**Need**
- A firm that rents robot cells to watch and fine-assembly workshops needs a forearm with a pitch-roll wrist and a triple gripper head for its five-axis arm.
- Units change customers often, are knocked about, and are serviced by whoever is on site.
- Volume: 100 a year.

**What it must do**
- Pitch: ±120°, 412°/s, 5.8 N m load. Roll: ±360°, 660°/s, 3.9 N m load.
- With this head on: at least 80° of pitch down and 45° up from straight, and ±80° of roll.
- Carry 3 kg at the tool flange, head and parts together.
- Hold three parts at once, up to 300 g each. Each part has a flat rim up to 1.2 mm thick, 48.5 to 50.5 mm across the grip and at most 45 mm the other way.
- Lower any one part by at least 8 mm while the others stay up, and press it downwards with at least 15 N.
- Centre each part within 0.05 mm.
- Keep hold of the parts if the air fails.

**Limits and interfaces**
- Pitch axis 280 mm from the elbow's joint face; tool flange 85 mm beyond the axis.
- Elbow: 70 mm spigot, six M5 on 88 mm, one 5 mm dowel.
- Tool flange: ISO 9409-1-31.5-4-M5.
- Finger tips, raised: at most 120 mm from the flange.
- Forearm at most 155 mm wide; cables and hoses may stand outside it.
- Whole unit at most 10 kg.
- Supply: 200 V motor power from external amplifiers, 24 V signals, air at 0.5 MPa.
- Dry indoor use. Gear grease must not reach the work.

**Service and making**
- The head comes off whole with hand tools. Drives and valves can be reached with the arm in place.
- The maker builds small automation machines. No hardened moulds or dies; one fitter assembles each unit at a bench.

# The design

**What the loads ask for**

If all 3 kg sat at the raised finger tips, 191.5 mm from the pitch axis, the moment would be 3 × 9.81 × 0.1915 = 5.6 N m. The 5.8 N m rating covers that, so I size the pitch drive for it. At 412°/s an 80 to 1 gear needs 5,490 rpm. At 660°/s a 50 to 1 gear needs 5,500 rpm. One size of 6,000 rpm servo can serve both axes.

**Where the two motors go**

A pitch motor on the pitch axis is the simplest drive. The gear and its cover already reach 58.5 mm from the middle, and a braked 40 mm servo adds 87.5 mm. That makes 146 mm on one side, where the brief allows 77.5. So the motor lies across the forearm, 135 mm behind the axis, and drives by belt. The forearm comes out 140 mm wide.

The roll motor could also sit in the forearm and drive through bevel gears. That looks lighter at the wrist, but a motor in line with the flange spans, with its brake, from 26 mm ahead of the pitch axis to 61.5 mm behind it. Its 0.53 kg sits about 12 mm behind the axis. That is only 0.06 N m of pitch moment, and it works against the head's. It stays in the wrist and drives its gear directly.

**Pitch joint**

The 50 W servo gives 0.16 N m, or 0.16 × 80 = 12.8 N m before losses. The size 14 strain-wave gear is rated at 7.8 N m. The load needs 5.8, so 46% efficiency is enough at low speed. A 24 V brake holds the wrist when power goes. It needs 5.8 / 80 = 0.07 N m, which its order has yet to specify.

The belt has 3 mm pitch, is 6 mm wide and runs 1 to 1 on 30-tooth pulleys. It pulls with 0.16 / 0.0143 = 11 N at rated torque. The motor hangs on a slotted 4 mm steel plate, drawn back by an M4 bolt.

Six M4 on a 17 mm circle fix the gear cup to a steel hub. Tightened to 4.5 N m they hold about 37 N m by friction, against a gear peak of 23.

The wrist runs between two cheeks. A crossed-roller ring, 40 × 51 × 5, fixes it lengthwise. On the far side a 6805 ball bearing slides in its housing against a wave washer, so the castings' scatter cannot load the ring. A 5 mm pin meets rubber pads at about 122° either way.

With this head on, 122° is too late, since its bar meets the forearm at 111° down. So an M5 screw that belongs to the head goes through the far bearing housing into the pin's groove, and stops the pin at about 99°. At the gear's peak of 23 N m the two press with 23 / 0.0265 = 870 N. This bends the pin, 3 mm out of its hole, with 870 × 3 / 12.3 = 210 N/mm².

**Roll cartridge**

Here 0.16 × 50 = 8 N m before losses, against 3.9 of load and a gear rating of 5.4. A crossed-roller ring, 30 × 55 × 10, carries the flange. Nose, ring, gear and motor form one cartridge that is built on the bench and enters the wrist from the flange end. A pilot centres the motor on the gear. It leaves only 0.7 mm of wall beside the motor's two M4 threads.

Gear friction alone must not hold a load over someone's hands, so this motor has a brake too. It has to hold 3.9 / 50 = 0.08 N m and is rated at 0.16. The braked servo is 87.5 mm long; its plugs end 68.5 mm behind the pitch axis, under a roof at 73. Six cores of 0.2 mm² fit its 3.5 mm power lead: 3 × 0.9 + 2 × 0.4 = 3.5. The power socket has eight poles, and the motors take six. Both brakes share the other two and open together.

**Three grippers that move singly**

Each station is its own air cylinder. A fixed plunger hangs from the tool bar and the station slides over it. The 12 mm bore gives 0.5 × π × 6² = 56 N, rounded down.

Guide rods either side of the cylinder would carry no moment, but their 38 mm of ball bushes would have to stand above the gripper. That part of the station is now 16 mm thick, so the tips would move from 106.5 to about 128 mm from the flange. I put the rods beside the gripper instead. The cylinder then pushes 24.5 mm off the rods: 56 × 0.0245 = 1.4 N m, or 36 N on each of four bushes rated at 206.

A spring lifts the station, with 23 N at the top and 31 N at the bottom. Pressing down, 56 + 3 (weight) − 31 − 10 (drag, estimated) leaves 18 N.

**Jaws that hold without air**

Jaws closed by air would drop the part when a hose comes off. Here a spring closes them and a 14 mm piston opens them. The piston pushes a 42CrMo4 wedge 5 mm down, and slanted slots move each jaw 2 mm. The spring's 32 N becomes 32 × 5 / (2 × 2) = 40 N a finger without friction; I count on 20. Opening takes 47 N of spring and about 6 N of seal drag from 77 N of air.

A notch in each finger catches under the rim. The notch floors stand 48.2 mm apart when closed, and the lips 51 mm apart when open. That brackets the 48.5 to 50.5 mm parts. The foot plate above is the part's stop.

**Air and leads**

Valves on the head would leave one hose to route but add 0.15 kg to a head that already comes near 3 kg with its parts. They sit in the forearm, and six tubes and a signal cable go to the head.

These cannot pass through the roll axis. Their sections alone add up to 75 mm², against 95 mm² in the gear cup's 11 mm bore, which a centring spigot takes up, with the motor in line behind it. A bought three-axis chain takes them round the wrist, with 36 free links of 15° each.

The roll motor's leads pass through the hollow far pivot into a flat coil of 1.4 turns, which bends as the wrist pitches.

**Castings, plate and turned pieces**

Cutting the forearm from solid starts with a block of about 15 kg. At 100 a year, sand casting in A356 suits it, as it does the wrist and side covers. Walls are 5 mm in the forearm and 4.5 in the wrist, with draft, and seats are milled. Brackets and flat plates are laser cut. Bearing and gear pieces are turned. Bar and stations are milled from 6061 and anodised. Motors, gears, bearings, rods, bushes, valves, fittings and chain are bought.

**Putting it together and servicing it**

1. Fit the rear sockets, set the wrist in the fork and screw hub and pivot on through the 64 mm cheek bores.
2. Add housings, the head's stop screw, roller ring, gear, input shaft and cap, then motor and belt.
3. Lead the roll motor's leads through the wrist, plug them in and push the cartridge home.
4. Fit valves, service plate and covers.
5. Build and leak-test the head on the bench, bolt it on, then lay the chain.

Five M4 release each side cover: belt and pitch motor are behind one, valves and board behind the other. A 4 mm key reaches the head's four M5 through ways in the middle station. The tubes, hand cable and chain must be released too. The same key turns the head's stop screw, behind the valves' cover and under the edge of the leads' coil, which is eased aside. The screw comes out for a tool that needs the full ±120°, and goes in again before this head does.

**Check against the brief**

- Elbow and flange interfaces, 280 and 85 mm: met.
- Joint ranges: met, ±120° inside the pitch stops once the head's stop screw is out. Roll has no hard stop.
- Speeds: met by ratio, at about 5,500 of 6,000 rpm. With full load they aren't shown: 5.8 × 7.2 = 42 W and 3.9 × 11.5 = 45 W, before gear losses, leave little of each motor's 50 W. The motors' torque at that speed has to be worked out.
- Load moments: met, gears rated 7.8 and 5.4 N m. With power off, a brake on each motor has to hold the load; the pitch brake's rating is open.
- Range with the head: limits are set at 92° down, 53° up and ±90° of roll. To be tested with the chain fitted. A wrong setting could drive the bar into the forearm at 111° down, so the head's stop screw catches the wrist at about 99°. Steel meets steel there. At 412°/s the head brings at least ½ × 2.8 × (0.085 × 7.2)² = 0.5 J, and stopping that at 870 N takes 0.6 mm of give, which they lack. A rubber buffer must go between them; whether pin and screw then stand a blow at full speed is to be tested. If the screw is left out, nothing but the controller guards the forearm, so the tool bar needs a warning plate. Upwards and in roll, only the controller keeps the head's limits. Past them the chain's clamps meet at 70° up, and with the wrist bent far down the chain draws taut at 95° of roll. Both ways need a removable stop before release.
- 3 kg at the flange: head and three parts are estimated at 2.8 kg, to be weighed.
- Three parts of 300 g, with the given rims: met by geometry, with 1.5 mm under the foot plate for a 1.2 mm rim, and 49 mm between stations for 45 mm parts. Parts without a rim hang by friction only.
- Single lowering: met, 10 mm.
- Pressing force: 18 N estimated at the bottom; seal and bush drag are to be tested. Above 13 N of drag the 15 N is missed, and the spring must be softer.
- Centring within 0.05 mm: to be tested across the grip. The wedge has 0.03 mm of play in its guide and 0.04 at the piston. The other way it is missed, since two fingers do not centre the part there. Before release each foot plate needs locators, made to suit the buyer's parts, that centre them that way too. For these the buyer has to say how wide the parts are that way, and how closely they are made.
- Holding without air: the spring does it. Its wire sees about 890 MPa when open, so it is shot-peened, and its life is to be tested.
- Finger tips: met, 106.5 mm raised.
- Forearm width: met, 140 mm.
- Mass: estimated at 8.8 kg, over my first budget of 7.5 but under 10; to be weighed.
- 200 V, 24 V and 0.5 MPa supplies: met, but the encoders also need 5 V through the signal socket, which the buyer has yet to confirm.
- Dry indoor use: met, with gaskets under the covers.
- Being knocked about: not shown. Chain, tubes and 3 mm fingers stand in the open and need a guard for transport.
- Gear grease: both gear rooms are sealed, to be tested. Jaws and bushes carry a little grease in the open.
- Head off whole, drives and valves within reach: met, though the roll drive comes out only after the head is off.
- 100 a year without hardened moulds or dies, one fitter: met by the choice of processes.

The model still lacks the foot plates' locators, the buffer, the two further stops, the warning plate and the guard.

design.py (build123d, millimetres) builds the pieces and their assembly, and ends with product, the parts list, where each made piece names the folder of its shop programs. Its other words: bodies: what moves as one, the first standing still; joins: how the copies of a body hold; joints: a tree, each at 0 in the pose drawn; stops: copies that meet at the end of a range; loops: pins that close a linkage; couples: gears, screws, belts and cables; springs: their two ends; cables: drawn only; order: each copy with the way it comes from, and how far; show: about six seconds of the product at work; stands: false if it is held, hung or bolted down; mounted: what a wall, door or bench holds; along: threaded on before the wire is fixed; part_of: the larger machine; yearly: how many are made in a year; spec: the ratings, loads, sizes and flows of such a product; drives: what moves each axis; tools: tool points with their payload; unit: two parts of one bought reducer or screw; tolerances: datums, sizes and fits that matter, by piece. Part 1 of 4:

FILE: design.py
import functools
import math
from typing import NamedTuple

from build123d import *


# ---------------------------------------------------------------- Axes
PITCH_HEIGHT = 191.5  # pitch axis over the finger tips
FOREARM_RISE = 38  # degrees above level
PITCH_LIMIT, ROLL_LIMIT = 120, 360  # the robot's own, from straight
TOOL_PITCH_LIMITS, TOOL_ROLL_LIMITS = [-40, 105], [-90, 90]
PITCH_RATIO, ROLL_RATIO = 80, 50
FLANGE_Z = -85  # tool flange under the pitch axis
LEAD = 0.5  # lead-in chamfer
EDGE_BREAK = 0.3  # on the castings' cut edges that a hand meets
PLAY, LARGE_PLAY = 0.02, 0.06  # comes off a pilot
PRESS, LIGHT_PRESS = 0.02, 0.01  # a pin's hole or a bearing's seat is so much tight
DOWEL_FLOAT = 0.6  # a dowel that only clocks a piece goes into a slot so much longer than wide
JAW_PLAY, SLIDE_PLAY, GUIDE_PLAY, PISTON_PLAY, PLUNGER_PLAY = 0.08, 0.05, 0.03, 0.04, 0.3  # comes off a jaw's width, its tail, a wedge's stem, a piston, and a plunger, which only its seal touches
SHIM = 0.2  # a roller ring's shim is picked to measure, to nip the ring by 0.02 when the flanges close metal to metal
SEAL_CORD, SEAL_STEP, SEAL_STEP_DEPTH = 1, 2.8, 0.75  # a housing's O-ring, and its step: wider than the ring's bore, and deep; squeezed by a quarter
GASKET, GASKET_FREE = 1, 1.5  # EPDM sponge, squeezed by a third when metal meets metal
CAST_R = 3  # inside corners of the castings

# ---------------------------------------------------------------- Forearm: x to the rear, z to its top; a "side" size counts from the middle plane
FOREARM_END, SPIGOT_END, SPIGOT_D, REAR_PCD = 280, 283, 70, 88  # face for the elbow casting
HALF_WIDTH = 70
BEVEL_SIDE, JOINT_SIDE = 57, 54
RIM_LINE = (-49, -32, 44, 60)  # nose, corner x, corner z, half depth: outline at the foot of the bevel
FACE_LINE = (-36, -26.5, 29, 45)  # the same at the flat of the cover
TAPER_END = 165  # the flanks run out level here
CORNER_R, FOREARM_DRAFT = 4, 1
COVER_END, SEAM = 231, 1.5
FORK_SIDE, FORK_R = 37, 98  # the cored cheeks stand 3 off the roll nose
WALL, RIM, REAR_WALL = 5, 6.5, 10
FLOOR_SIDE, PAD_SIDE = 42, 43  # cast floor and machined pads under the covers
POCKET_DRAFT, POCKET_R, BOSS_R, PAD_MARGIN = 2, 6.5, 6, 1.5
CHAMBER = [(64.5, 41.5), (54, 54.5)]  # room in the rear end: side, half depth
CHEEK_BORE, CHEEK_PCD, HOUSING_FLANGE_D = 64, 71, 78
COVER_SCREWS = [(-43, 0), (86, 49), (86, -49), (200, 52), (200, -52)]
COVER_WALL, COVER_SEAT, COVER_BOSS_D, COVER_SINK_D = 3.5, 58.5, 13, 8.5
BELT_ROOM_W, BELT_ROOM_SIDE = 40, 67.5  # milled into the cover's cast ceiling, over belt and pulleys
GASKET_WIDTH, LAND_D = 4, 7.5  # the covers seat on a land round each screw
MOTOR_X = 135  # belt centres
MOTOR_WINDOW = (110, 160, -29, 29)  # from, to, from, to
TRAY_WINDOW = (108, 221, -36, 36)
MOTOR_SEAT = (103, 208, -44, 44)
TRAY_SEAT, CLIP_SEAT = (149, 224.5, -46.5, 46.5), (69, 87, -39, -9)
EARTH_AT = (157, -40.5)
SERVICE_SEAT_Z, SERVICE_T = 58.5, 3
SERVICE_PLATE = (131, 224, -42, 42)
SERVICE_OPENING, SERVICE_LEDGE = (139, 211, -34, 34), 3.5
SERVICE_SCREWS = [(x, y) for x in (136, 217) for y in (-37.5, 37.5)]
HAND_SOCKET_AT, OUTLET_AT, BLEED_AT = (194, -15), (155, -10), (146, -27.5)
CLAMP_PAD, CLAMP_PAD_Z = (91, 118, -47, 8), 62
POWER_AT, SIGNAL_AT, UNIONS_AT = (13.5, -9), (-13.5, -9), [(-12, 15), (12, 15)]  # y, z in the rear face
SOCKET_D, SOCKET_FLANGE, SOCKET_FLANGE_T, SOCKET_SCREW = 16, 26, 3, 10

# ---------------------------------------------------------------- Bought drive parts
GEAR_D, GEAR_W, GEAR_PCD, GEAR_PITCH_D = 50, 6, 44, 35.56  # strain-wave cup set, size 14
CUP_DEPTH, CUP_BOSS_D, CUP_BOSS_T, CUP_BORE, CUP_PCD = 18.5, 23, 3, 11, 17  # six M4 at 4.5 N m hold 37 N m
CAM_W, CAM_HUB_D, CAM_HUB_L, SHAFT_D, SHAFT_FLAT = 5.7, 14.6, 10, 8, 0.5
SERVO, SERVO_PILOT, SERVO_PILOT_L, SERVO_PCD, SERVO_FLANGE = 40, 30, 2.5, 46, 5  # 40 mm servo frame
STATOR_L, BRAKE_L, ENCODER_L, PLUG_H, PLUG_X = 38, 34, 15.5, 7, 6
PITCH_SHAFT_L, ROLL_SHAFT_L = 23.5, 14.8
SLIM_RING, ROLL_RING = (40, 51, 5), (30, 55, 10)  # crossed roller rings: bore, outside, width
PITCH_SEAL, ROLL_SEAL, PIVOT_SEAL, INPUT_SEAL, MOTOR_SEAL = (45, 52, 4), (40, 52, 5), (30, 40, 4), (8, 14, 3), (10, 17, 3)
B684, B688, B6805 = (4, 9, 4), (8, 16, 4), (25, 37, 7)
RETAINER, WAVE_WASHER, WAVE_WASHER_T = (39, 44, 0.8), (32, 36.5, 1.7), 0.3  # bore, outside, height as fitted
BELT_PITCH, BELT_W, BELT_TEETH, PULLEY_TEETH = 3, 6, 120, 30  # HTD 3M
BELT_LAND, BELT_BACK, GROOVE_W, GROOVE_DEPTH = 0.38, 0.8, 2, 1.3
PULLEY_PITCH_R = PULLEY_TEETH * BELT_PITCH / (2 * math.pi)
PULLEY_D = 27.88

# ---------------------------------------------------------------- Pitch joint: z of its pieces is the side size
HUB_IN, HUB_SEAT, CUP_SIDE, HUB_OUT = 20.5, 23.5, 27, 29
HUB_PILOT, HUB_D, HUB_FLATS, HUB_BORE, HUB_PCD = 42, 61, 46, 37, 53
HUB_ANGLES = (-20, 0, 20, 160, 180, 200)
HUB_WEB, CUP_RELIEF_D, CUP_RELIEF = 2, 36, 0.8  # the web shuts the grease in; the relief leaves 1 behind the cup's diaphragm
HOUSING_IN, LEDGE_D, LEDGE_T = 29.3, 47, 2
LEDGE_SIDE = HOUSING_IN + PITCH_SEAL[2]
RING_SIDE = LEDGE_SIDE + LEDGE_T
RING_OUT = RING_SIDE + SLIM_RING[2]
PRESSER_SIDE, PRESSER_BORE = RING_OUT + SHIM, 47.5
HUB_END = PRESSER_SIDE + 2 * RETAINER[2]
HOUSING_OUT, SEAT_OUT, SEAT_PILOT, SEAT_FLOOR_T = 46, 49, 56, 3
SPLINE_SIDE, SPLINE_SEAL_D = CUP_SIDE + CUP_DEPTH, 37.5
CAM_SIDE = SPLINE_SIDE + CAM_W
CAP_SIDE, CAP_T, CAP_SINK, CAP_D, CAP_BOSS_D = SPLINE_SIDE + GEAR_W, 5, 2, 54, 20
INPUT_SEAL_SIDE = CAP_SIDE + B688[2]
CAP_OUT = INPUT_SEAL_SIDE + INPUT_SEAL[2]
GREASE_PCD, GREASE_ANGLE = 32, 30
BELT_SIDE, PULLEY_W, PULLEY_SCREW_ANGLES, FLAT_L = 62.3, 7, (0, 90), 4
WASHER_D, WASHER_T, WASHER_SPIGOT = 25, 3, 7
WASHER_SIDE = CUP_SIDE + CUP_BOSS_T + WASHER_T
PIVOT_IN, PIVOT_SEAT, PIVOT_OUT, PIVOT_BEARING = 28, 32, 37.5, 43
PIVOT_PILOT, PIVOT_BORE = 30, 18
PIVOT_END = PIVOT_BEARING + B6805[2]
ROLL_LEAD_D, ROLL_LEAD_X, ROLL_LEAD_BEND, GROMMET_SIDE, GROMMET_L = 3.5, 2.25, 11.5, 38.5, 8
COIL_IN, COIL_OUT, COIL_SIDES = (28.5, 260), (34, -240), (58, 62)  # the roll motor's leads: radius and angle at each end of their coil, and its two layers
STOP_PIN_D, STOP_W, STOP_DEPTH, STOP_FACE, STOP_SWEEP = 5, 6, 5, 38, 134
HEAD_STOP_ANGLE = 70  # a screw here stops the pin at 99 degrees down, before the head's bar meets the forearm at 111
P_CLIP_AT, P_CLIP_D, P_CLIP_W, P_CLIP_T, P_CLIP_REACH = (78, 18.5), 7, 10, 1.2, 11.5
MOTOR_PLATE_T, MOTOR_PLATE, SLOT_Y, SLOT_TRAVEL = 4, (-24, 26, -41, 41), 35, 4
TAB_X, TAB_W, TAB_TOP, TENSION_SIDE = 33, 16, 61.5, 55
BRACKET_T, BRACKET_X, BRACKET_END, BRACKET_W, BRACKET_SCREWS = 2, 46, 66, 24, [(59, -7), (59, 7)]
TRAY_T, TRAY, TRAY_SLOT = 3, (162, 223, -45, 45), (170, 215, 23, 35)
TRAY_SCREWS = [(x, y) for x in (169, 216) for y in (-41, 41)]
BOARD_X, BOARD_L, BOARD_W, BOARD_T, BOARD_HOLE_X = 192.5, 58, 38, 1.6, 25
STANDOFF_L, STANDOFF_STUD, STANDOFF_RELIEF, STANDOFF_THREAD = 6, 6, 0.75, 4.5
MANIFOLD = (46, 44, 20)  # along, across, high
MANIFOLD_Z, MANIFOLD_SCREW_X, VALVE_PITCH, VALVE = -4, 15, 11, (10, 42, 14)

# ---------------------------------------------------------------- Wrist: z along the roll axis, from the pitch axis
WRIST_LOW, WRIST_TOP, WRIST_SIDE = -58, 85, 33
WRIST_FOOT, WRIST_HEAD = (49, 30), (50.5, 39)  # half length, half of the side flat
WRIST_FRONT, WRIST_DRAFT, WRIST_ROOF, WRIST_EDGE_R, WRIST_TOP_R, WRIST_WALL = 21, 0.5, 0.7, 10, 9, 4.5
LUG, LUG_HOLE_AT = (-58, -56, -30, 8), (-54.5, -37)  # front, from, to, half width
SIDE_PAD = (30, 34.5, -36, 5.5)  # raised flat on each side of the foot: half length, side, top, run of its sloping edges
PLUG_Z = 62
MOTOR_ROOM, MOTOR_ROOM_R, CROSS_ROOM = (-22.5, 22.5, -21, 27), 8.3, (-44, 44, -17, 25)  # the motor's room is milled
CROSS_LOW, DOME_LOW, DOME_TOP = -43, 37, 73
CARTRIDGE_TOP, CARTRIDGE_PLAY = -25.5, 0.5
RECESS_D, RECESS_SIDE, HUB_POCKET_D = 66, 28.8, 63
REAR_CAP, REAR_CAP_T, REAR_OPENING, REAR_LEDGE = (-30, 30, -19, 19), 3, (-20, 20, -13, 13), 3
REAR_CAP_SCREWS = [(x, y) for x in (-24, 24) for y in (-14, 14)]
NOSE_D, NOSE_LOW, NOSE_EDGE, NOSE_PLATE_T = 68, -79, 1, 3.5
NOSE_SCREWS, NOSE_DOWELS = [(x, y) for x in (-40, 40) for y in (-21, 21)], [(-42, 0), (42, 0)]
ROLL_SEAL_Z, ROLL_RING_Z, NOSE_MOUTH = -78, -72.5, 44
ROLL_RING_TOP = ROLL_RING_Z + ROLL_RING[2]
FLANGE_D, FLANGE_PCD, FLANGE_RECESS, FLANGE_RECESS_L, FLANGE_DOWEL_SEAT = 40, 31.5, 20, 6, 7  # ISO 9409-1-31.5-4-M5
CLAMP_RING_D, CLAMP_RING_T = 39, 2.8
FLANGE_TOP = ROLL_RING_TOP + SHIM  # the clamp ring lies flat on the flange
ROLL_CUP_Z = FLANGE_TOP + CLAMP_RING_T
ROLL_SPLINE_Z = ROLL_CUP_Z + CUP_DEPTH
CARTRIDGE_D, CARTRIDGE_FLATS, CARTRIDGE_PCD, CARTRIDGE_ANGLES = 70, 53, 62, (-18, 0, 18, 162, 180, 198)
GEAR_HOUSING_TOP, MOTOR_FLANGE_PILOT, ROLL_MOTOR_Z, CUP_ROOM = -29.5, 2, -26, 38
REGISTER_D, REGISTER_DEPTH = 51.5, 2.3  # the step in the gear housing that centres the motor flange, outside the motor's screws
SPIGOT_BORE, SPIGOT_GROOVE, ROLL_GREASE_Z = 46, (53.4, -61, 1.3), -50  # the groove: diameter, from, width

# ---------------------------------------------------------------- Tool: x of a station counts from its fingers
STATION_PITCH, SLIDE_STROKE, JAW_STROKE, WEDGE_STROKE = 49, 10, 2, 5
STATIONS = (-STATION_PITCH, 0, STATION_PITCH)
BAR_LEFT, BAR_RIGHT, BAR_LOW, TOOL_DEPTH, BAR_PILOT_L = -78, 62, -105, 44, 4
SPARE_HOLES, SPARE_Z, PORT_X, PORT_Z, PLUG_THREAD = (-9, 45), -94, 6, -96, 7.5
BAR_POCKETS, BAR_POCKET_DEPTH, POCKET_CORNER = [(-64, -51, -19, 13), (-36, -26, -19, 13), (34, 47, -13, 13)], 17, 4.2
STATION_LEFT, STATION_TOP, STATION_LOW = -29, -115, -164
GRIPPER_W, GRIPPER_TOP, GRIPPER_LOW, GUIDE_LOW, FOOT_LOW, FOOT_PLATE_T = 24, -131, -163, -167, -183, 5
ROD_X, ROD_Y, ROD_D, ROD_L = -20.5, 14.5, 6, 75
BUSH_D, BUSH_L = 12, 19  # two ball bushes on each rod take the cylinder's moment of 1.4 N m, 36 N each
POST_L, SPRING_ROOM_D, SPRING_CEILING = 50, 11, -120  # the return spring sits between the rods, on an ISO 7379 shoulder screw that is tightened to 1 N m
POST_HEAD_Z = BAR_LOW - POST_L
KEY_WAY_D = 5.5  # a 4 mm key reaches the bar's screws through the middle station, so that the head comes off whole
AIR_PRESSURE = 0.5  # MPa
CYLINDER_X, CYLINDER_D, CYLINDER_L, GRIP_BORE = 4, 12, 14, 14
PLUNGER_NECK, PLUNGER_FLATS, PLUNGER_COLLAR, COLLAR_T, PLUNGER_STUD, PLUNGER_LOW, PLUNGER_BORE = 11, 9, 15, 2, 8, -128.7, 2.5
PLUNGER_PILOT, PLUNGER_PILOT_L = 7, 2
PISTON_CORD, SEAL_GLAND, SEAL_GROOVE_W, SEAL_LAND = 1.5, 1.33, 2, 0.9  # the piston's sliding O-ring is squeezed by a ninth
PLUNGER_GLAND = 1.25  # the plunger's is squeezed by a sixth, since the rods and not the bore centre it
GRIP_PORT_Z = -123.5
FEED_Y, FEED_D, FACE_SEAL_Y, FACE_SEAL_D, FACE_SEAL_DEPTH, PISTON_WAY_D = -8.5, 2, -1.5, 20, 0.8, 16.5
VENT_AT, SIDE_HOLE_X, FOOT_HOLE_Z, MAGNET_Z = (-23.5, -140.5), 8, -174, -120
GRIPPER_SCREWS, FOOT_SCREWS = [(-8, -17.5), (8, 17.5)], [(-8, -18.5), (8, 18.5)]
GRIPPER_DOWELS, FOOT_DOWELS = ([(-x, y) for x, y in screws] for screws in (GRIPPER_SCREWS, FOOT_SCREWS))  # on the other diagonal
DOWEL_SEAT, DOWEL_HOLE = 5, 3.3  # depths on the pressed and on the sliding side
JAW_W, JAW_TOP, JAW_FACE, JAW_HEAD, JAW_PIN_Y, JAW_PIN_Z = 8, -146, 22.5, 15, 2.2, -154.5
WEDGE_T, WEDGE_W, WEDGE_TOP, WEDGE_TAB_W, WEDGE_GUIDE_D, WEDGE_TIP_W, WEDGE_TIP_L = 2.8, 15.8, -146.5, 8, 13, 9.5, 3
PISTON_TOP, PISTON_LOW, PISTON_SLOT, PISTON_SLOT_W, PISTON_PIN_Z, PISTON_PIN_D, PIN_D = -131.5, -140.7, 5.2, 2.9, -138.2, 2.5, 2
GRIP_SPRING_TOP, GRIP_SPRING_LOW, GRIP_SPRING_ROOM = -165.5, -181.5, 13.5
STRIP_W, STRIP_T, STRIP_TOP, STRIP_LOW = 8, 5, -131.5, -181.5
STRIP_SPARE_Z, STRIP_SCREW_Z, STRIP_DOWEL_Z, STRIP_KNOCK_Z = -135.5, -150, -157.5, -175
FINGER_D, FINGER_SEAT, FINGER_TIP, FINGER_POINT, FINGER_TIP_D = 3, 5, -PITCH_HEIGHT, 1.7, 1
CATCH_LOW, CATCH_W, CATCH_DEPTH = -189.5, 1.8, 0.6  # a notch on each finger's inner side catches under the part's rim
FOOT_OUTLINE, FOOT_WINDOW = [(24, 12), (13, 23)], [(18, 8.5), (12, 14.5)]  # one quarter
SWITCH_SCREW_Z, JUNCTION_X, JUNCTION, JUNCTION_SCREW_X = -94, -24.5, (26, 12, 14), 9.5
TIES, BUNDLE_D, ELBOW_TURNS = [(-66, -40, -97), (-21.5, -35.5, -97)], 8, (-18, 0, 0)

# ---------------------------------------------------------------- Cable chain, size 30
LINK_PITCH, LINK_D, LINK_W, LINK_WALL, LINK_BALL, LINK_BEND, FREE_LINKS = 11.3, 34.5, 6.5, 1.75, 7, 15, 36
CLAMP_L, CLAMP_W, CLAMP_AXIS, CLAMP_FOOT, CLAMP_FOOT_T, CLAMP_SCREW = 25, 41, 21, 30, 4, (7, 24.5)
CLAMP_SEAM, CLAMP_LATCH = 1.2, (6, 3, 16)
UPPER_CLAMP_AT, LOWER_CLAMP_Z, MOUTH_TILT, CHAIN_TWIST = (104.5, -14.5), -73, 14, 180
ARM_LINKS, CHAIN_JOIN = 4, 29  # links that lie fast on the forearm; the link at which the chain's two halves are snapped together
CHAIN_WAY = [(3, -15, 113), (-51, 1, 101), (-63, 24, 92), (-59, 68, 61), (-54, 120, 7), (-58, 118, -31), (-77, 90, -74), (-96, 34, -76)]

UP, DOWN = (Align.CENTER, Align.CENTER, Align.MIN), (Align.CENTER, Align.CENTER, Align.MAX)
X, Y, Z = Vector(1, 0, 0), Vector(0, 1, 0), Vector(0, 0, 1)
COARSE = {2: 0.4, 2.5: 0.45, 3: 0.5, 4: 0.7, 5: 0.8, 6: 1, 12: 1, 16: 1.5}  # M12 and M16 are fine threads


# ================================================================ Features
class Holes(NamedTuple):
    """Like holes. way: where their mouths face. kind: drill, flat (bottom), tap, ream, bore, or slot (for a dowel; it points at the piece's axis along way). seat: a counterbore's size and depth. sink: a countersink's size. spare: pitches drilled under a tap."""
    way: Vector
    at: list
    d: float
    depth: float
    kind: str = "drill"
    through: bool = False
    seat: tuple = ()
    sink: float = 0
    spare: float = 3

    @property
    def core(self):
        return {"tap": self.d - COARSE.get(self.d, 0), "ream": round(self.d - 0.2, 1), "bore": math.floor(self.d) - 0.5}.get(self.kind, self.d)

    @property
    def drilled(self):
        return self.depth + {"tap": self.spare * COARSE.get(self.d, 0), "ream": 0.6}.get(self.kind, 0) * (not self.through)

    def places(self, down=0):
        return [Plane(Vector(p) - self.way * down, z_dir=self.way).location for p in self.at]


def dowel_slots(h):
    mouth = Plane(h.way * h.way.dot(Vector(h.at[0])), z_dir=h.way)
    with BuildSketch() as s:
        for x, y, _ in (mouth.to_local_coords(Vector(p)) for p in h.at):
            with Locations((x, y)):
                SlotCenterToCenter(DOWEL_FLOAT, h.d, rotation=math.degrees(math.atan2(y, x)))
    return mouth * s.sketch


def hole_and_slot(way, at, d, depth, through=False):
    """For two dowels either side of the z axis: the reamed hole locates, the slot clocks."""
    return [Holes(way, at[:1], d, depth, "ream", through), Holes(way, at[1:], d + PLAY, depth, "slot", through)]


def drill(sets):
    for h in sets:
        if h.kind == "slot":
            extrude(dowel_slots(h), amount=h.depth, dir=-h.way, mode=Mode.SUBTRACT)
            continue
        with Locations(*h.places()):
            Cylinder(h.d / 2, h.depth, align=DOWN, mode=Mode.SUBTRACT)
            if h.drilled > h.depth:
                Cylinder(h.core / 2, h.drilled, align=DOWN, mode=Mode.SUBTRACT)
            if h.seat:
                Cylinder(h.seat[0] / 2, h.seat[1], align=DOWN, mode=Mode.SUBTRACT)
            if h.sink:
                Cone(h.core / 2, h.sink / 2, (h.sink - h.core) / 2, align=DOWN, mode=Mode.SUBTRACT)


def circle(pcd, angles):
    """Places on a bolt circle: at these angles, or so many evenly."""
    angles = [360 * k / angles for k in range(angles)] if isinstance(angles, int) else angles
    return [(pcd / 2 * math.cos(math.radians(a)), pcd / 2 * math.sin(math.radians(a))) for a in angles]


def level(spots, z):
    return [(x, y, z) for x, y in spots]


def upright(spots, y):
    return [(x, y, z) for x, z in spots]


def mirrored(quarter):
    """A closed outline from its first quarter."""
    half = quarter + [(-x, y) for x, y in quarter[::-1] if x]
    return half + [(x, -y) for x, y in half[::-1] if y]


def chamfered(corners):
    """A lathe section's points, from corners (diameter, z) or (diameter, z, chamfer)."""
    points, out = [Vector(c[0] / 2, c[1]) for c in corners], []
    for k, (p, c) in enumerate(zip(points, corners)):
        out += [p + (q - p).normalized() * c[2] for q in (points[k - 1], points[(k + 1) % len(points)])] if len(c) > 2 else [p]
    return [(p.X, p.Y) for p in out]


def section(corners):
    with BuildSketch(Plane.XZ) as half:
        with BuildLine():
            Polyline(*chamfered(corners), close=True)
        make_face()
    return half.sketch


def tube(bore, d, low, high):
    return [(bore, low), (d, low), (d, high), (bore, high)]


def rounded_box(box, r, grow=0):
    x0, x1, y0, y1 = box
    with BuildSketch() as s:
        with Locations(((x0 + x1) / 2, (y0 + y1) / 2)):
            RectangleRounded(x1 - x0 + 2 * grow, y1 - y0 + 2 * grow, r + grow)
    return s.sketch


def clipped_disc(d, flats, r=0):
    with BuildSketch() as s:
        Circle(d / 2)
        Rectangle(2 * d, flats, mode=Mode.INTERSECT)
        if r:
            fillet([v for v in s.vertices() if abs(v.Y) > 1], r)
    return s.sketch


def side_plane(side, size):
    """A plane on the near (1) or far (-1) side of the middle."""
    return Plane.XZ.offset(side * size)


# ================================================================ Forearm
def flank(line, end, inset=0):
    """The forearm seen from the side."""
    nose, x, z, half = line[0] + inset, line[1] + 0.5 * inset, line[2] - 0.93 * inset, line[3] - inset
    with BuildSketch() as s:
        with BuildLine():
            ThreePointArc((x, z), (nose, 0), (x, -z))
            for way in (1, -1):
                TangentArc((TAPER_END, way * half), (x, way * z), tangent=(-1, 0))
            Polyline((TAPER_END, half), (end, half), (end, -half), (TAPER_END, -half))
        make_face()
        fillet(s.vertices().sort_by(Axis.X)[:2], CORNER_R)
    return s.sketch


def forearm_skin(end, end_draft=0):
    steps = [(-HALF_WIDTH, FACE_LINE, 0), (-BEVEL_SIDE, RIM_LINE, 0), (0, RIM_LINE, -FOREARM_DRAFT), (BEVEL_SIDE, RIM_LINE, 0), (HALF_WIDTH, FACE_LINE, 0)]
    with BuildPart() as skin:
        loft([side_plane(1, y) * flank(line, end - end_draft * abs(y) / HALF_WIDTH, inset) for y, line, inset in steps], ruled=True)
    return skin.part


def clamp_pad(top):
    x0, x1, y0, y1 = CLAMP_PAD
    low = RIM_LINE[3] - WALL
    with BuildPart() as pad:
        for y, draft in ((y0, 0), (0, FOREARM_DRAFT), (y1, 0)):
            with BuildSketch(Plane.XZ.offset(-y)):
                Polygon((x0 - draft, low), (x1 + draft, low), (x1 + draft, top[0] + top[1] * draft), (x0 - draft, top[0] + top[1] * draft), align=None)
        loft(ruled=True)
    return pad.part


def side_pocket(side, mouth):
    """The cast pocket under a cover, with the bosses for its screws; it is open at the side size mouth."""
    draft = lambda size: (JOINT_SIDE - size) * math.tan(math.radians(POCKET_DRAFT))
    with BuildPart() as pocket:
        loft([side_plane(side, size) * flank(RIM_LINE, COVER_END - RIM + 1 - draft(size), RIM + draft(size)) for size in (FLOOR_SIDE, mouth)], ruled=True)
        fillet(pocket.edges().group_by(Axis.Y)[-1 if side > 0 else 0], CAST_R - 1)
        with Locations(*[Plane((x, -side * FLOOR_SIDE, z), z_dir=-side * Y).location for x, z in COVER_SCREWS]):
            Cone(BOSS_R + draft(FLOOR_SIDE), BOSS_R + draft(mouth), mouth - FLOOR_SIDE, align=UP, mode=Mode.SUBTRACT)
    return pocket.part


def side_seats(side, grow=0):
    """What is milled level under a cover: round the bore, and for the motor plate, or for the valve tray and the leads' clip."""
    with BuildSketch() as s:
        Circle(HOUSING_FLANGE_D / 2 + LEAD + grow)
        for seat in [MOTOR_SEAT] if side > 0 else [TRAY_SEAT, CLIP_SEAT]:
            add(rounded_box(seat, POCKET_R, grow))
    return s.sketch


def fork_room():
    """The cored gap in which the wrist swings."""
    with BuildPart() as room:
        with BuildSketch() as s:
            Polygon((0, -FORK_SIDE), (FORK_R - FOREARM_DRAFT, -FORK_SIDE), (FORK_R, 0), (FORK_R - FOREARM_DRAFT, FORK_SIDE), (0, FORK_SIDE), align=None)
            fillet([v for v in s.vertices() if v.X > 1 and abs(v.Y) > 1], CAST_R)
        revolve(axis=Axis.Y)
    return room.part


def rear_chamber():
    with BuildPart() as chamber:
        with BuildSketch(Plane.YZ.offset(COVER_END + SEAM + WALL)) as s:
            Polygon(*mirrored(CHAMBER), align=None)
            fillet(s.vertices(), WALL)
        extrude(amount=FOREARM_END - REAR_WALL - COVER_END - SEAM - WALL)
        fillet(chamber.edges().group_by(Axis.X)[0] + chamber.edges().group_by(Axis.X)[-1], CAST_R)
    return chamber.part


def forearm_room(past=0):
    """The cored inside, with its two windows."""
    with BuildPart() as room:
        with BuildSketch(Plane.XZ) as s:
            add(flank(RIM_LINE, FOREARM_END - REAR_WALL, WALL))
            Circle(FORK_R + WALL, mode=Mode.SUBTRACT)
            fillet([v for v in s.vertices() if abs(v.X - TAPER_END) > 1 and abs(v.Y) > 1], WALL)
        extrude(amount=FORK_SIDE, both=True)
        fillet([e for e in room.edges() if abs(abs(e.center().Y) - FORK_SIDE) < 0.01], CAST_R)
        add(rear_chamber())
        for side, window in ((1, MOTOR_WINDOW), (-1, TRAY_WINDOW)):
            extrude(side_plane(side, FORK_SIDE) * rounded_box(window, POCKET_R), amount=side * (PAD_SIDE - FORK_SIDE + past))
    return room.part


def lands():
    with BuildSketch() as s:
        with Locations(*COVER_SCREWS):
            Circle(LAND_D / 2)
    return s.sketch


COVER_SIDE = JOINT_SIDE + GASKET
CHEEK_SPOTS, CHEEK_DOWEL = circle(CHEEK_PCD, [22.5 + 45 * k for k in range(8)]), circle(CHEEK_PCD, [0])
SOCKET_SPOTS = [(u * SOCKET_SCREW, v * SOCKET_SCREW) for u in (-1, 1) for v in (-1, 1)]
SOCKET_HOLES = Holes(X, [(SPIGOT_END, y + u, z + v) for y, z in (POWER_AT, SIGNAL_AT) for u, v in SOCKET_SPOTS], 3, 6.5, "tap")
FOREARM_HOLES = [
    Holes(-Y, [(0, -PAD_SIDE, 0)], CHEEK_BORE, 2 * PAD_SIDE, "bore", True),
    *[Holes(-side * Y, upright(COVER_SCREWS, -side * COVER_SIDE), 4, 10, "tap") for side in (1, -1)],
    *[Holes(-side * Y, upright(CHEEK_SPOTS, -side * PAD_SIDE), 3, PAD_SIDE - FORK_SIDE, "tap", True) for side in (1, -1)],
    Holes(-Y, upright([(MOTOR_X, -SLOT_Y), (MOTOR_X, SLOT_Y)], -PAD_SIDE), 4, PAD_SIDE - FORK_SIDE, "tap", True),
    Holes(-Y, upright([(MOTOR_X + x, z) for x, z in BRACKET_SCREWS], -PAD_SIDE), 3, PAD_SIDE - FORK_SIDE, "tap", True),
    Holes(Y, upright(TRAY_SCREWS, PAD_SIDE), 3, PAD_SIDE - FORK_SIDE, "tap", True),
    Holes(Y, upright([EARTH_AT, (P_CLIP_AT[0], -P_CLIP_AT[1])], PAD_SIDE), 4, PAD_SIDE - FORK_SIDE, "tap", True),
    Holes(Y, upright(CHEEK_DOWEL, PAD_SIDE), 3 + PLAY, PAD_SIDE - FORK_SIDE, "slot", True),  # clocks the hard stop
    Holes(Z, level(SERVICE_SCREWS, SERVICE_SEAT_Z), 3, 6, "tap"),
    Holes(Z, [(UPPER_CLAMP_AT[0] + way * CLAMP_SCREW[0], UPPER_CLAMP_AT[1] - CLAMP_SCREW[1], CLAMP_PAD_Z) for way in (-1, 1)], 4, 7, "tap"),
    Holes(X, [(FOREARM_END, y, z) for y, z in circle(REAR_PCD, 6)], 5, REAR_WALL, "tap", True, sink=5 + 2 * EDGE_BREAK),
    Holes(X, [(FOREARM_END, 0, REAR_PCD / 2)], 5, 6, "ream", sink=5 + 2 * EDGE_BREAK),  # for the elbow's dowel
    Holes(X, [(SPIGOT_END, y, z) for y, z in (POWER_AT, SIGNAL_AT)], SOCKET_D, SPIGOT_END - FOREARM_END + REAR_WALL, through=True),
    Holes(X, [(SPIGOT_END, y, z) for y, z in UNIONS_AT], 12, SPIGOT_END - FOREARM_END + REAR_WALL, "tap", True),
]


def make_forearm():
    with BuildPart() as arm:
        add(forearm_skin(FOREARM_END))
        add(clamp_pad((CLAMP_PAD_Z, 0)))
        for side in (1, -1):  # the covers' joint faces, and the pockets under them
            extrude(side_plane(side, JOINT_SIDE) * rounded_box((-FOREARM_END, COVER_END + SEAM, -FORK_R, FORK_R), 1), amount=side * HALF_WIDTH, mode=Mode.SUBTRACT)
            add(side_pocket(side, JOINT_SIDE), mode=Mode.SUBTRACT)
            extrude(side_plane(side, JOINT_SIDE) * lands(), amount=side * GASKET)
            extrude(side_plane(side, FLOOR_SIDE) * side_seats(side, -PAD_MARGIN), amount=side * (PAD_SIDE - FLOOR_SIDE))
            extrude(side_plane(side, PAD_SIDE) * side_seats(side), amount=side * HALF_WIDTH / 4, mode=Mode.SUBTRACT)
        add(fork_room(), mode=Mode.SUBTRACT)
        add(forearm_room(), mode=Mode.SUBTRACT)
        extrude(Plane.XY.offset(SERVICE_SEAT_Z) * rounded_box(SERVICE_PLATE, POCKET_R, LEAD), amount=WALL, mode=Mode.SUBTRACT)
        extrude(Plane.XY.offset(SERVICE_SEAT_Z) * rounded_box(SERVICE_OPENING, POCKET_R, SERVICE_LEDGE), amount=-GASKET, mode=Mode.SUBTRACT)
        extrude(Plane.XY.offset(SERVICE_SEAT_Z) * rounded_box(SERVICE_OPENING, POCKET_R), amount=-2 * WALL, mode=Mode.SUBTRACT)
        with BuildSketch(Plane.YZ.offset(FOREARM_END)):
            Circle((SPIGOT_D - PLAY) / 2)
        extrude(amount=SPIGOT_END - FOREARM_END)
        chamfer(arm.edges().group_by(Axis.X)[-1], LEAD)
        drill([*FOREARM_HOLES, SOCKET_HOLES])
    return arm.part


COVER_HOLES = [Holes(Z, level(COVER_SCREWS, HALF_WIDTH), 4.5, HALF_WIDTH - COVER_SIDE, through=True, seat=(COVER_SINK_D, HALF_WIDTH - COVER_SEAT))]


def cover_draft(side):
    return (side - BEVEL_SIDE) * math.tan(math.radians(POCKET_DRAFT))


def cover_skin(low):
    """The cover's outside, down to the side size low."""
    steps = [(low, RIM_LINE, cover_draft(low)), (BEVEL_SIDE, RIM_LINE, 0), (HALF_WIDTH, FACE_LINE, 0)]
    with BuildPart() as skin:
        loft([Plane.XY.offset(z) * flank(line, COVER_END - cover_draft(z) + cover_draft(COVER_SIDE), inset) for z, line, inset in steps], ruled=True)
    return skin.part


def cover_room(low):
    steps = [(low, RIM_LINE, 1.5 * COVER_WALL + cover_draft(low)), (BEVEL_SIDE, RIM_LINE, 1.5 * COVER_WALL), (HALF_WIDTH - COVER_WALL, FACE_LINE, 1.3)]
    with BuildPart() as room:
        loft([Plane.XY.offset(z) * flank(line, COVER_END - COVER_WALL - LEAD - cover_draft(z), inset) for z, line, inset in steps], ruled=True)
        fillet(room.edges().group_by(Axis.Z)[-1].sort_by(Axis.X)[-1], CAST_R)
        with Locations(*level(COVER_SCREWS, low)):
            Cone(COVER_BOSS_D / 2 + cover_draft(low), COVER_BOSS_D / 2 + cover_draft(HALF_WIDTH), HALF_WIDTH - low, align=UP, mode=Mode.SUBTRACT)
    return room.part


def belt_room():
    with BuildSketch() as s:
        with Locations((MOTOR_X / 2, 0)):
            SlotCenterToCenter(MOTOR_X, BELT_ROOM_W)
    return s.sketch


def make_cover():
    with BuildPart() as cover:
        add(cover_skin(COVER_SIDE))
        add(cover_room(COVER_SIDE), mode=Mode.SUBTRACT)
        extrude(Plane.XY.offset(COVER_SIDE) * belt_room(), amount=BELT_ROOM_SIDE - COVER_SIDE, mode=Mode.SUBTRACT)
        drill(COVER_HOLES)
    return cover.part


def make_cover_gasket():
    with BuildSketch() as opening:
        add(flank(RIM_LINE, COVER_END - GASKET_WIDTH, LEAD + GASKET_WIDTH))
        with Locations(*COVER_SCREWS):
            Circle(BOSS_R, mode=Mode.SUBTRACT)
    with BuildPart() as gasket:
        with BuildSketch(Plane.XY.offset(JOINT_SIDE)):
            add(flank(RIM_LINE, COVER_END, LEAD))
            add(opening.sketch, mode=Mode.SUBTRACT)
            with Locations(*COVER_SCREWS):
                Circle(LAND_D / 2 + 0.15, mode=Mode.SUBTRACT)
        extrude(amount=GASKET_FREE)
    return gasket.part


def ledge_gasket(opening, ledge):
    with BuildPart() as gasket:
        with BuildSketch():
            add(rounded_box(opening, POCKET_R, ledge - 0.2))
            add(rounded_box(opening, POCKET_R), mode=Mode.SUBTRACT)
        extrude(amount=GASKET_FREE)
    return gasket.part


def pierced_plate(box, t, holes):
    with BuildPart() as plate:
        with BuildSketch():
            add(rounded_box(box, POCKET_R))
            for d, spots in holes:
                with Locations(*spots):
                    Circle(d / 2, mode=Mode.SUBTRACT)
        extrude(amount=t)
    return plate.part


def make_service_plate():
    return pierced_plate(SERVICE_PLATE, SERVICE_T, [(3.4, SERVICE_SCREWS), (16.2, [HAND_SOCKET_AT]), (18.2, [OUTLET_AT]), (8.2, [BLEED_AT])])


def make_service_gasket():
    return ledge_gasket(SERVICE_OPENING, SERVICE_LEDGE)


STANDOFFS = [(BOARD_X + way * BOARD_HOLE_X, 0) for way in (-1, 1)]
MANIFOLD_SCREWS = [(BOARD_X + way * MANIFOLD_SCREW_X, -MANIFOLD_Z) for way in (-1, 1)]
TRAY_HOLES = [Holes(Z, level(STANDOFFS, TRAY_T), 3, TRAY_T, "tap", True)]


def make_valve_tray():
    x0, x1, y0, y1 = TRAY_SLOT
    with BuildPart() as tray:
        add(pierced_plate(TRAY, TRAY_T, [(3.4, TRAY_SCREWS + MANIFOLD_SCREWS)]))
        for slot in (TRAY_SLOT, (x0, x1, -y1, -y0)):  # ways for the board's leads
            extrude(rounded_box(slot, 4), amount=TRAY_T, mode=Mode.SUBTRACT)
        drill(TRAY_HOLES)
    return tray.part


def make_hand_board():
    with BuildPart() as board:
        with BuildSketch():
            Rectangle(BOARD_L, BOARD_W)
            with GridLocations(2 * BOARD_HOLE_X, 0, 2, 1):
                Circle(1.6, mode=Mode.SUBTRACT)
        extrude(amount=BOARD_T)
    return board.part


def bent_angle(x, way, t, end):
    """Section of a strip that lies on the pad from end, and is bent up with a radius of one thickness; x is the upright's outer face."""
    with BuildSketch(Plane.XZ) as s:
        with BuildLine():
            Polyline((end, PAD_SIDE), (x, PAD_SIDE), (x, TAB_TOP), (x - way * t, TAB_TOP), (x - way * t, PAD_SIDE + t), (end, PAD_SIDE + t), close=True)
        make_face()
        fillet(s.vertices().sort_by_distance((x, PAD_SIDE, 0))[0], 2 * t)
        fillet(s.vertices().sort_by_distance((x - way * t, PAD_SIDE + t, 0))[0], t)
    return s.sketch


SERVO_SCREWS = circle(SERVO_PCD, (45, 225))
MOTOR_PLATE_HOLES = [
    Holes(Z, level(SERVO_SCREWS, PAD_SIDE + MOTOR_PLATE_T), 4, MOTOR_PLATE_T, "tap", True),
    Holes(X, [(TAB_X + MOTOR_PLATE_T, 0, TENSION_SIDE)], 4, MOTOR_PLATE_T, "tap", True),
]


def motor_plate_base():
    with BuildSketch() as s:
        add(rounded_box(MOTOR_PLATE, 3))
        Circle(SERVO_PILOT / 2 + 0.1, mode=Mode.SUBTRACT)
        with GridLocations(0, 2 * SLOT_Y, 1, 2):
            SlotCenterToCenter(SLOT_TRAVEL, 4.5, mode=Mode.SUBTRACT)
    return s.sketch


def make_motor_plate():
    with BuildPart() as plate:
        extrude(Plane.XY.offset(PAD_SIDE) * motor_plate_base(), amount=MOTOR_PLATE_T)
        extrude(bent_angle(TAB_X + MOTOR_PLATE_T, 1, MOTOR_PLATE_T, MOTOR_PLATE[1]), amount=TAB_W / 2, both=True)
        drill(MOTOR_PLATE_HOLES)
    return plate.part


BRACKET_HOLES = [
    Holes(Z, level(BRACKET_SCREWS, PAD_SIDE + BRACKET_T), 3.4, BRACKET_T, through=True),
    Holes(X, [(BRACKET_X + BRACKET_T, 0, TENSION_SIDE)], 4.5, BRACKET_T, through=True),
]


def make_tension_bracket():
    with BuildPart() as bracket:
        extrude(bent_angle(BRACKET_X, -1, BRACKET_T, BRACKET_END), amount=BRACKET_W / 2, both=True)
        drill(BRACKET_HOLES)
    return bracket.part


# ================================================================ Pitch joint
def turned(corners, holes=(), flats=None):
    """A lathe piece with its holes; flats: (across, from z) mills two flats along x."""
    with BuildPart() as piece:
        revolve(section(corners), Axis.Z)
        if flats:
            with Locations((0, 0, flats[1])):
                with GridLocations(0, flats[0] + FOREARM_END, 1, 2):
                    Box(FOREARM_END, FOREARM_END, FOREARM_END, align=UP, mode=Mode.SUBTRACT)
        drill(holes)
    return piece.part


def groove(d, start, width):
    """Cuts a groove round the piece, down to the diameter d."""
    revolve(section(tube(d, 2 * d + 10, start, start + width)), Axis.Z, mode=Mode.SUBTRACT)


HUB_SPOTS, CUP_SPOTS, GEAR_SPOTS = circle(HUB_PCD, HUB_ANGLES), circle(CUP_PCD, 6), circle(GEAR_PCD, 6)
HUB_SECTION = [(0, HUB_IN), (HUB_PILOT - PLAY, HUB_IN, LEAD), (HUB_PILOT - PLAY, HUB_SEAT), (HUB_D, HUB_SEAT, LEAD), (HUB_D, HUB_OUT, 0.3), (PITCH_SEAL[0], HUB_OUT), (PITCH_SEAL[0], RING_SIDE, LEAD),
               (SLIM_RING[0], RING_SIDE), (SLIM_RING[0], HUB_END, 0.3), (HUB_BORE, HUB_END, 0.3), (HUB_BORE, CUP_SIDE), (CUP_BORE, CUP_SIDE, 0.3), (CUP_BORE, HUB_IN + HUB_WEB), (0, HUB_IN + HUB_WEB)]
HUB_HOLES = [
    Holes(Z, level(HUB_SPOTS, HUB_OUT), 3.4, HUB_OUT - HUB_SEAT, through=True, seat=(6, 3.1)),
    Holes(Z, level(CUP_SPOTS, CUP_SIDE), 4, CUP_SIDE - HUB_IN, "tap", True),
]


def make_pitch_hub():
    with BuildPart() as hub:
        add(turned(HUB_SECTION, HUB_HOLES, (HUB_FLATS, HUB_IN)))
        groove(RETAINER[0], PRESSER_SIDE, RETAINER[2])
        revolve(section(tube(CUP_BOSS_D, CUP_RELIEF_D, CUP_SIDE - CUP_RELIEF, CUP_SIDE)), Axis.Z, mode=Mode.SUBTRACT)
    return hub.part


HOUSING_STEP = HOUSING_OUT - SEAL_STEP_DEPTH
HOUSING_SECTION = [(PITCH_SEAL[1], HOUSING_IN, 0.3), (CHEEK_BORE - LARGE_PLAY, HOUSING_IN, LEAD), (CHEEK_BORE - LARGE_PLAY, PAD_SIDE), (HOUSING_FLANGE_D, PAD_SIDE, 0.3), (HOUSING_FLANGE_D, HOUSING_OUT, 0.3),
                   (SEAT_PILOT + SEAL_STEP, HOUSING_OUT), (SEAT_PILOT + SEAL_STEP, HOUSING_STEP), (SEAT_PILOT, HOUSING_STEP), (SEAT_PILOT, RING_OUT - 0.2), (SLIM_RING[1], RING_OUT - 0.2, LEAD), (SLIM_RING[1], RING_SIDE),
                   (LEDGE_D, RING_SIDE), (LEDGE_D, LEDGE_SIDE), (PITCH_SEAL[1], LEDGE_SIDE)]
HOUSING_HOLES = [Holes(Z, level(CHEEK_SPOTS, HOUSING_OUT), 3.4, HOUSING_OUT - PAD_SIDE, through=True)]


def make_bearing_housing():
    return turned(HOUSING_SECTION, HOUSING_HOLES)


SEAT_FLOOR, SPLINE_STEP_D = SPLINE_SIDE - SEAT_FLOOR_T, SPLINE_SEAL_D + 2.2 * SEAL_CORD
SEAT_SECTION = [(HUB_BORE, SEAT_FLOOR), (PRESSER_BORE, SEAT_FLOOR), (PRESSER_BORE, PRESSER_SIDE), (SEAT_PILOT - PLAY, PRESSER_SIDE, LEAD), (SEAT_PILOT - PLAY, HOUSING_OUT), (HOUSING_FLANGE_D, HOUSING_OUT, 0.3),
                (HOUSING_FLANGE_D, SEAT_OUT, 0.3), (GEAR_D, SEAT_OUT, LEAD), (GEAR_D, SPLINE_SIDE), (SPLINE_STEP_D, SPLINE_SIDE), (SPLINE_STEP_D, SPLINE_SIDE - SEAL_STEP_DEPTH), (HUB_BORE, SPLINE_SIDE - SEAL_STEP_DEPTH)]
SEAT_HOLES = [
    Holes(Z, level(CHEEK_SPOTS, SEAT_OUT), 3.4, SEAT_OUT - HOUSING_OUT, through=True),
    Holes(Z, level(GEAR_SPOTS, SPLINE_SIDE), 3, SEAT_FLOOR_T, "tap", True),
]


def make_gear_seat():
    return turned(SEAT_SECTION, SEAT_HOLES)


CAP_STEP, CAP_FACE = CAP_SIDE + SEAL_STEP_DEPTH, CAP_SIDE + CAP_T
CAP_SECTION = [(INPUT_SEAL[1], INPUT_SEAL_SIDE), (B688[1] - LIGHT_PRESS, INPUT_SEAL_SIDE), (B688[1] - LIGHT_PRESS, CAP_STEP, 0.3), (SPLINE_STEP_D, CAP_STEP), (SPLINE_STEP_D, CAP_SIDE), (GEAR_D + PLAY, CAP_SIDE),
               (GEAR_D + PLAY, SEAT_OUT + 0.2, 0.3), (CAP_D, SEAT_OUT + 0.2, 0.3), (CAP_D, CAP_FACE, LEAD), (CAP_BOSS_D, CAP_FACE), (CAP_BOSS_D, CAP_OUT, 0.3), (INPUT_SEAL[1], CAP_OUT, 0.3)]
PITCH_GREASE = Holes(Z, level(circle(GREASE_PCD, [GREASE_ANGLE]), CAP_FACE), 3, CAP_FACE - CAP_STEP, "tap", True)
CAP_HOLES = [Holes(Z, level(GEAR_SPOTS, CAP_FACE), 3.4, CAP_T, through=True, seat=(6, CAP_SINK)), PITCH_GREASE]


def make_input_cap():
    return turned(CAP_SECTION, CAP_HOLES)


WASHER_SECTION = [(B684[1] - 2, -WASHER_T - WASHER_SPIGOT), (CUP_BORE - PLAY, -WASHER_T - WASHER_SPIGOT, 0.3), (CUP_BORE - PLAY, -WASHER_T), (WASHER_D, -WASHER_T, 1), (WASHER_D, 0, 0.3),
                  (B684[1] - LIGHT_PRESS, 0, 0.3), (B684[1] - LIGHT_PRESS, -B684[2]), (B684[1] - 2, -B684[2])]
WASHER_HOLES = [Holes(Z, level(CUP_SPOTS, 0), 4.5, WASHER_T, through=True)]


def make_cup_washer():
    return turned(WASHER_SECTION, WASHER_HOLES)


# The input shaft lies between its two bearings; the cam's shim is picked for 0.05 of end play
CAM_FOOT, CAM_SET_Z = CAM_SIDE - CAM_HUB_L, CAM_HUB_L - 2
PULLEY_IN, PULLEY_OUT = BELT_SIDE - PULLEY_W / 2, BELT_SIDE + PULLEY_W / 2
INPUT_SECTION = [(0, WASHER_SIDE - B684[2]), (B684[0], WASHER_SIDE - B684[2], 0.3), (B684[0], WASHER_SIDE), (B684[0] + 1.5, WASHER_SIDE), (B684[0] + 1.5, CAM_FOOT - 3), (SHAFT_D + 2, CAM_FOOT - 3, LEAD),
                 (SHAFT_D + 2, CAM_FOOT), (SHAFT_D, CAM_FOOT), (SHAFT_D, PULLEY_OUT, LEAD), (0, PULLEY_OUT)]
INPUT_FLATS = (CAM_FOOT + 0.2 + FLAT_L / 2, BELT_SIDE)  # under the set screws of cam and pulley


def make_input_shaft():
    with BuildPart() as shaft:
        revolve(section(INPUT_SECTION), Axis.Z)
        with BuildSketch(Plane.YZ.offset(SHAFT_D / 2 - SHAFT_FLAT)):
            with Locations(*[(0, z) for z in INPUT_FLATS]):
                Rectangle(SHAFT_D, FLAT_L)
        extrude(amount=SHAFT_D, mode=Mode.SUBTRACT)
    return shaft.part


PIVOT_DOWEL = [(0, -HUB_PCD / 2)]  # lets the pivot on one way only
PIVOT_SECTION = [(PIVOT_BORE, PIVOT_IN, LEAD), (PIVOT_PILOT - PLAY, PIVOT_IN, LEAD), (PIVOT_PILOT - PLAY, PIVOT_SEAT), (HUB_D, PIVOT_SEAT, 0.3), (HUB_D, PIVOT_OUT, 0.3), (PIVOT_SEAL[0], PIVOT_OUT),
                 (PIVOT_SEAL[0], PIVOT_BEARING, 1), (B6805[0] + LIGHT_PRESS, PIVOT_BEARING), (B6805[0] + LIGHT_PRESS, PIVOT_END, LEAD), (PIVOT_BORE, PIVOT_END, LEAD)]
PIVOT_HOLES = [
    Holes(Z, level(HUB_SPOTS, PIVOT_OUT), 3.4, PIVOT_OUT - PIVOT_SEAT, through=True, seat=(6, 3.1)),
    Holes(Z, [(0, HUB_PCD / 2, PIVOT_OUT)], STOP_PIN_D - PRESS, PIVOT_OUT - PIVOT_SEAT, "ream", True),
    Holes(Z, level(PIVOT_DOWEL, PIVOT_OUT), 3 - PRESS, PIVOT_OUT - PIVOT_SEAT, "ream", True),
]


def make_hollow_pivot():
    return turned(PIVOT_SECTION, PIVOT_HOLES)


# The roller ring alone fixes the axis lengthwise: the far bearing's outer ring slides in its bore, against a wave washer
PIVOT_LIP, PIVOT_SEAL_OUT = PIVOT_END + WAVE_WASHER[2], STOP_FACE + PIVOT_SEAL[2]
PIVOT_HOUSING_OUT = PIVOT_LIP + 1.5

PIVOT_HOUSING_SECTION = [(WAVE_WASHER[0], PIVOT_LIP), (B6805[1] + PLAY, PIVOT_LIP), (B6805[1] + PLAY, PIVOT_SEAL_OUT, LEAD), (PIVOT_SEAL[1], PIVOT_SEAL_OUT), (PIVOT_SEAL[1], STOP_FACE, 0.3),
                         (CHEEK_BORE - LARGE_PLAY, STOP_FACE, LEAD), (CHEEK_BORE - LARGE_PLAY, PAD_SIDE), (HOUSING_FLANGE_D, PAD_SIDE, 0.3),
                         (HOUSING_FLANGE_D, SEAT_OUT, 0.3), (B6805[1] + 7, SEAT_OUT), (B6805[1] + 7, PIVOT_HOUSING_OUT, 2), (WAVE_WASHER[0], PIVOT_HOUSING_OUT, LEAD)]
HEAD_STOP = circle(HUB_PCD + 0.5, [HEAD_STOP_ANGLE])  # a little outside the pin's circle, so that the screw's head clears the bearing's boss
PIVOT_HOUSING_HOLES = [Holes(Z, level(HEAD_STOP, SEAT_OUT), 5, SEAT_OUT - STOP_FACE - STOP_DEPTH + LEAD, "tap", True), Holes(Z, level(CHEEK_SPOTS, SEAT_OUT), 3.4, SEAT_OUT - PAD_SIDE, through=True), Holes(Z, level(CHEEK_DOWEL, SEAT_OUT), 3 - PRESS, SEAT_OUT - PAD_SIDE, "ream", True)]
STOP_ENDS = circle(HUB_PCD, (180 - STOP_SWEEP, 180 + STOP_SWEEP))


def stop_groove():
    with BuildSketch() as s:
        SlotArc(Edge.make_three_point_arc(STOP_ENDS[0], (-HUB_PCD / 2, 0), STOP_ENDS[1]), STOP_W)
    return s.sketch


def make_pivot_housing():
    with BuildPart() as housing:
        add(turned(PIVOT_HOUSING_SECTION, PIVOT_HOUSING_HOLES))
        extrude(Plane.XY.offset(STOP_FACE) * stop_groove(), amount=STOP_DEPTH, dir=Z, mode=Mode.SUBTRACT)
    return housing.part


def make_stop_pad():
    return turned(tube(0, STOP_W, 0, STOP_DEPTH))


# ================================================================ Wrist
def wrist_outline(z, inset=0):
    t = (z - WRIST_LOW) / (WRIST_TOP - WRIST_LOW)
    long, flat = (a + (b - a) * t for a, b in zip(WRIST_FOOT, WRIST_HEAD))
    with BuildSketch() as s:
        Polygon(*mirrored([(long + WRIST_DRAFT - inset, 0), (long - inset, WRIST_FRONT - 0.55 * inset), (flat - 0.3 * inset, WRIST_SIDE - inset)]), align=None)
        fillet([v for v in s.vertices() if abs(v.Y) > 1], WRIST_EDGE_R - inset)
    return s.sketch


def side_pads(low):
    half, face, top, run = SIDE_PAD
    with BuildPart() as pads:
        for y, grow in ((-face, 0), (run - face, run), (face - run, run), (face, 0)):
            with BuildSketch(side_plane(1, y)):
                Polygon((-half - grow, low), (half + grow, low), (half + grow, top + grow), (-half - grow, top + grow), align=None)
        loft(ruled=True)
    return pads.part


def wrist_skin():
    front, low, high, half = LUG
    with BuildPart() as skin:
        loft([Plane.XY.offset(z) * wrist_outline(z) for z in (WRIST_LOW, WRIST_TOP)], ruled=True)
        fillet(skin.edges().group_by(Axis.Z)[-1], WRIST_TOP_R)
        with BuildSketch(Plane.YZ):  # the end face has draft from the parting
            Polygon((-WRIST_SIDE, WRIST_TOP - WRIST_ROOF), (0, WRIST_TOP - 0.05), (WRIST_SIDE, WRIST_TOP - WRIST_ROOF), (0, WRIST_TOP + WRIST_SIDE), align=None)
        extrude(amount=WRIST_TOP, both=True, mode=Mode.SUBTRACT)
        split(bisect_by=Plane.YZ, keep=Keep.BOTTOM)  # front and back are alike, but for the lug
        mirror(about=Plane.YZ)
        with BuildSketch(Plane.XZ):  # the lug on which the origin is set
            add(rounded_box((front, -WRIST_FOOT[0] + WRIST_WALL, low, high), 2))
        extrude(amount=half, both=True, taper=POCKET_DRAFT)
        add(side_pads(WRIST_LOW))
    return skin.part


def wrist_room(stock=0):
    """The inside, above the cartridge; as cored, it has stock round the motor."""
    with BuildPart() as room:
        loft([Plane.XY.offset(z) * wrist_outline(z, WRIST_WALL) for z in (DOME_LOW, DOME_TOP)], ruled=True)
        fillet(room.edges().group_by(Axis.Z)[-1], CAST_R)
        with BuildSketch(Plane.XY.offset(CROSS_LOW)):
            add(rounded_box(CROSS_ROOM, 5))
            add(wrist_outline(CROSS_LOW, WRIST_WALL), mode=Mode.INTERSECT)
            add(rounded_box(MOTOR_ROOM, MOTOR_ROOM_R, -stock))
        extrude(amount=DOME_LOW - CROSS_LOW)
    return room.part


def cartridge_pocket(grow=0):
    return clipped_disc(CARTRIDGE_D + 2 * (CARTRIDGE_PLAY + grow), CARTRIDGE_FLATS + 2 * (CARTRIDGE_PLAY + grow), POCKET_R)


def hub_pocket(grow=0):
    return clipped_disc(HUB_POCKET_D + 2 * grow, HUB_FLATS + 1 + 2 * grow, POCKET_R)


CAP_SEAT_Z = WRIST_TOP - REAR_CAP_T
WRIST_HOLES = [
    Holes(-Y, [(0, -HUB_SEAT, 0)], HUB_PILOT, HUB_SEAT + CROSS_ROOM[2], "bore", True),
    Holes(Y, [(0, PIVOT_SEAT, 0)], PIVOT_PILOT, PIVOT_SEAT - MOTOR_ROOM[3], "bore", True),
    Holes(-Y, upright(HUB_SPOTS, -HUB_SEAT), 3, HUB_SEAT + CROSS_ROOM[2], "tap", True),
    Holes(Y, upright(HUB_SPOTS, PIVOT_SEAT), 3, PIVOT_SEAT - CROSS_ROOM[3], "tap", True),
    Holes(Y, [(x, PIVOT_SEAT, -y) for x, y in PIVOT_DOWEL], 3 + PLAY, PIVOT_SEAT - MOTOR_ROOM[3], "slot", True),
    Holes(-Z, level(NOSE_SCREWS, WRIST_LOW), 3, 10, "tap"),
    *hole_and_slot(-Z, level(NOSE_DOWELS, WRIST_LOW), 3, 7),
    Holes(Z, level(REAR_CAP_SCREWS, CAP_SEAT_Z), 3, 6, "tap", spare=2),
]
LUG_HOLE = Holes(-Y, upright([LUG_HOLE_AT], -LUG[3]), 3, 6)
PLUG_FACE = -WRIST_HEAD[0]
PLUG_HOLE = Holes(-X, [(PLUG_FACE - 1, 0, PLUG_Z)], 4, WRIST_WALL + 2, "tap", True, seat=(8.5, 1.5))
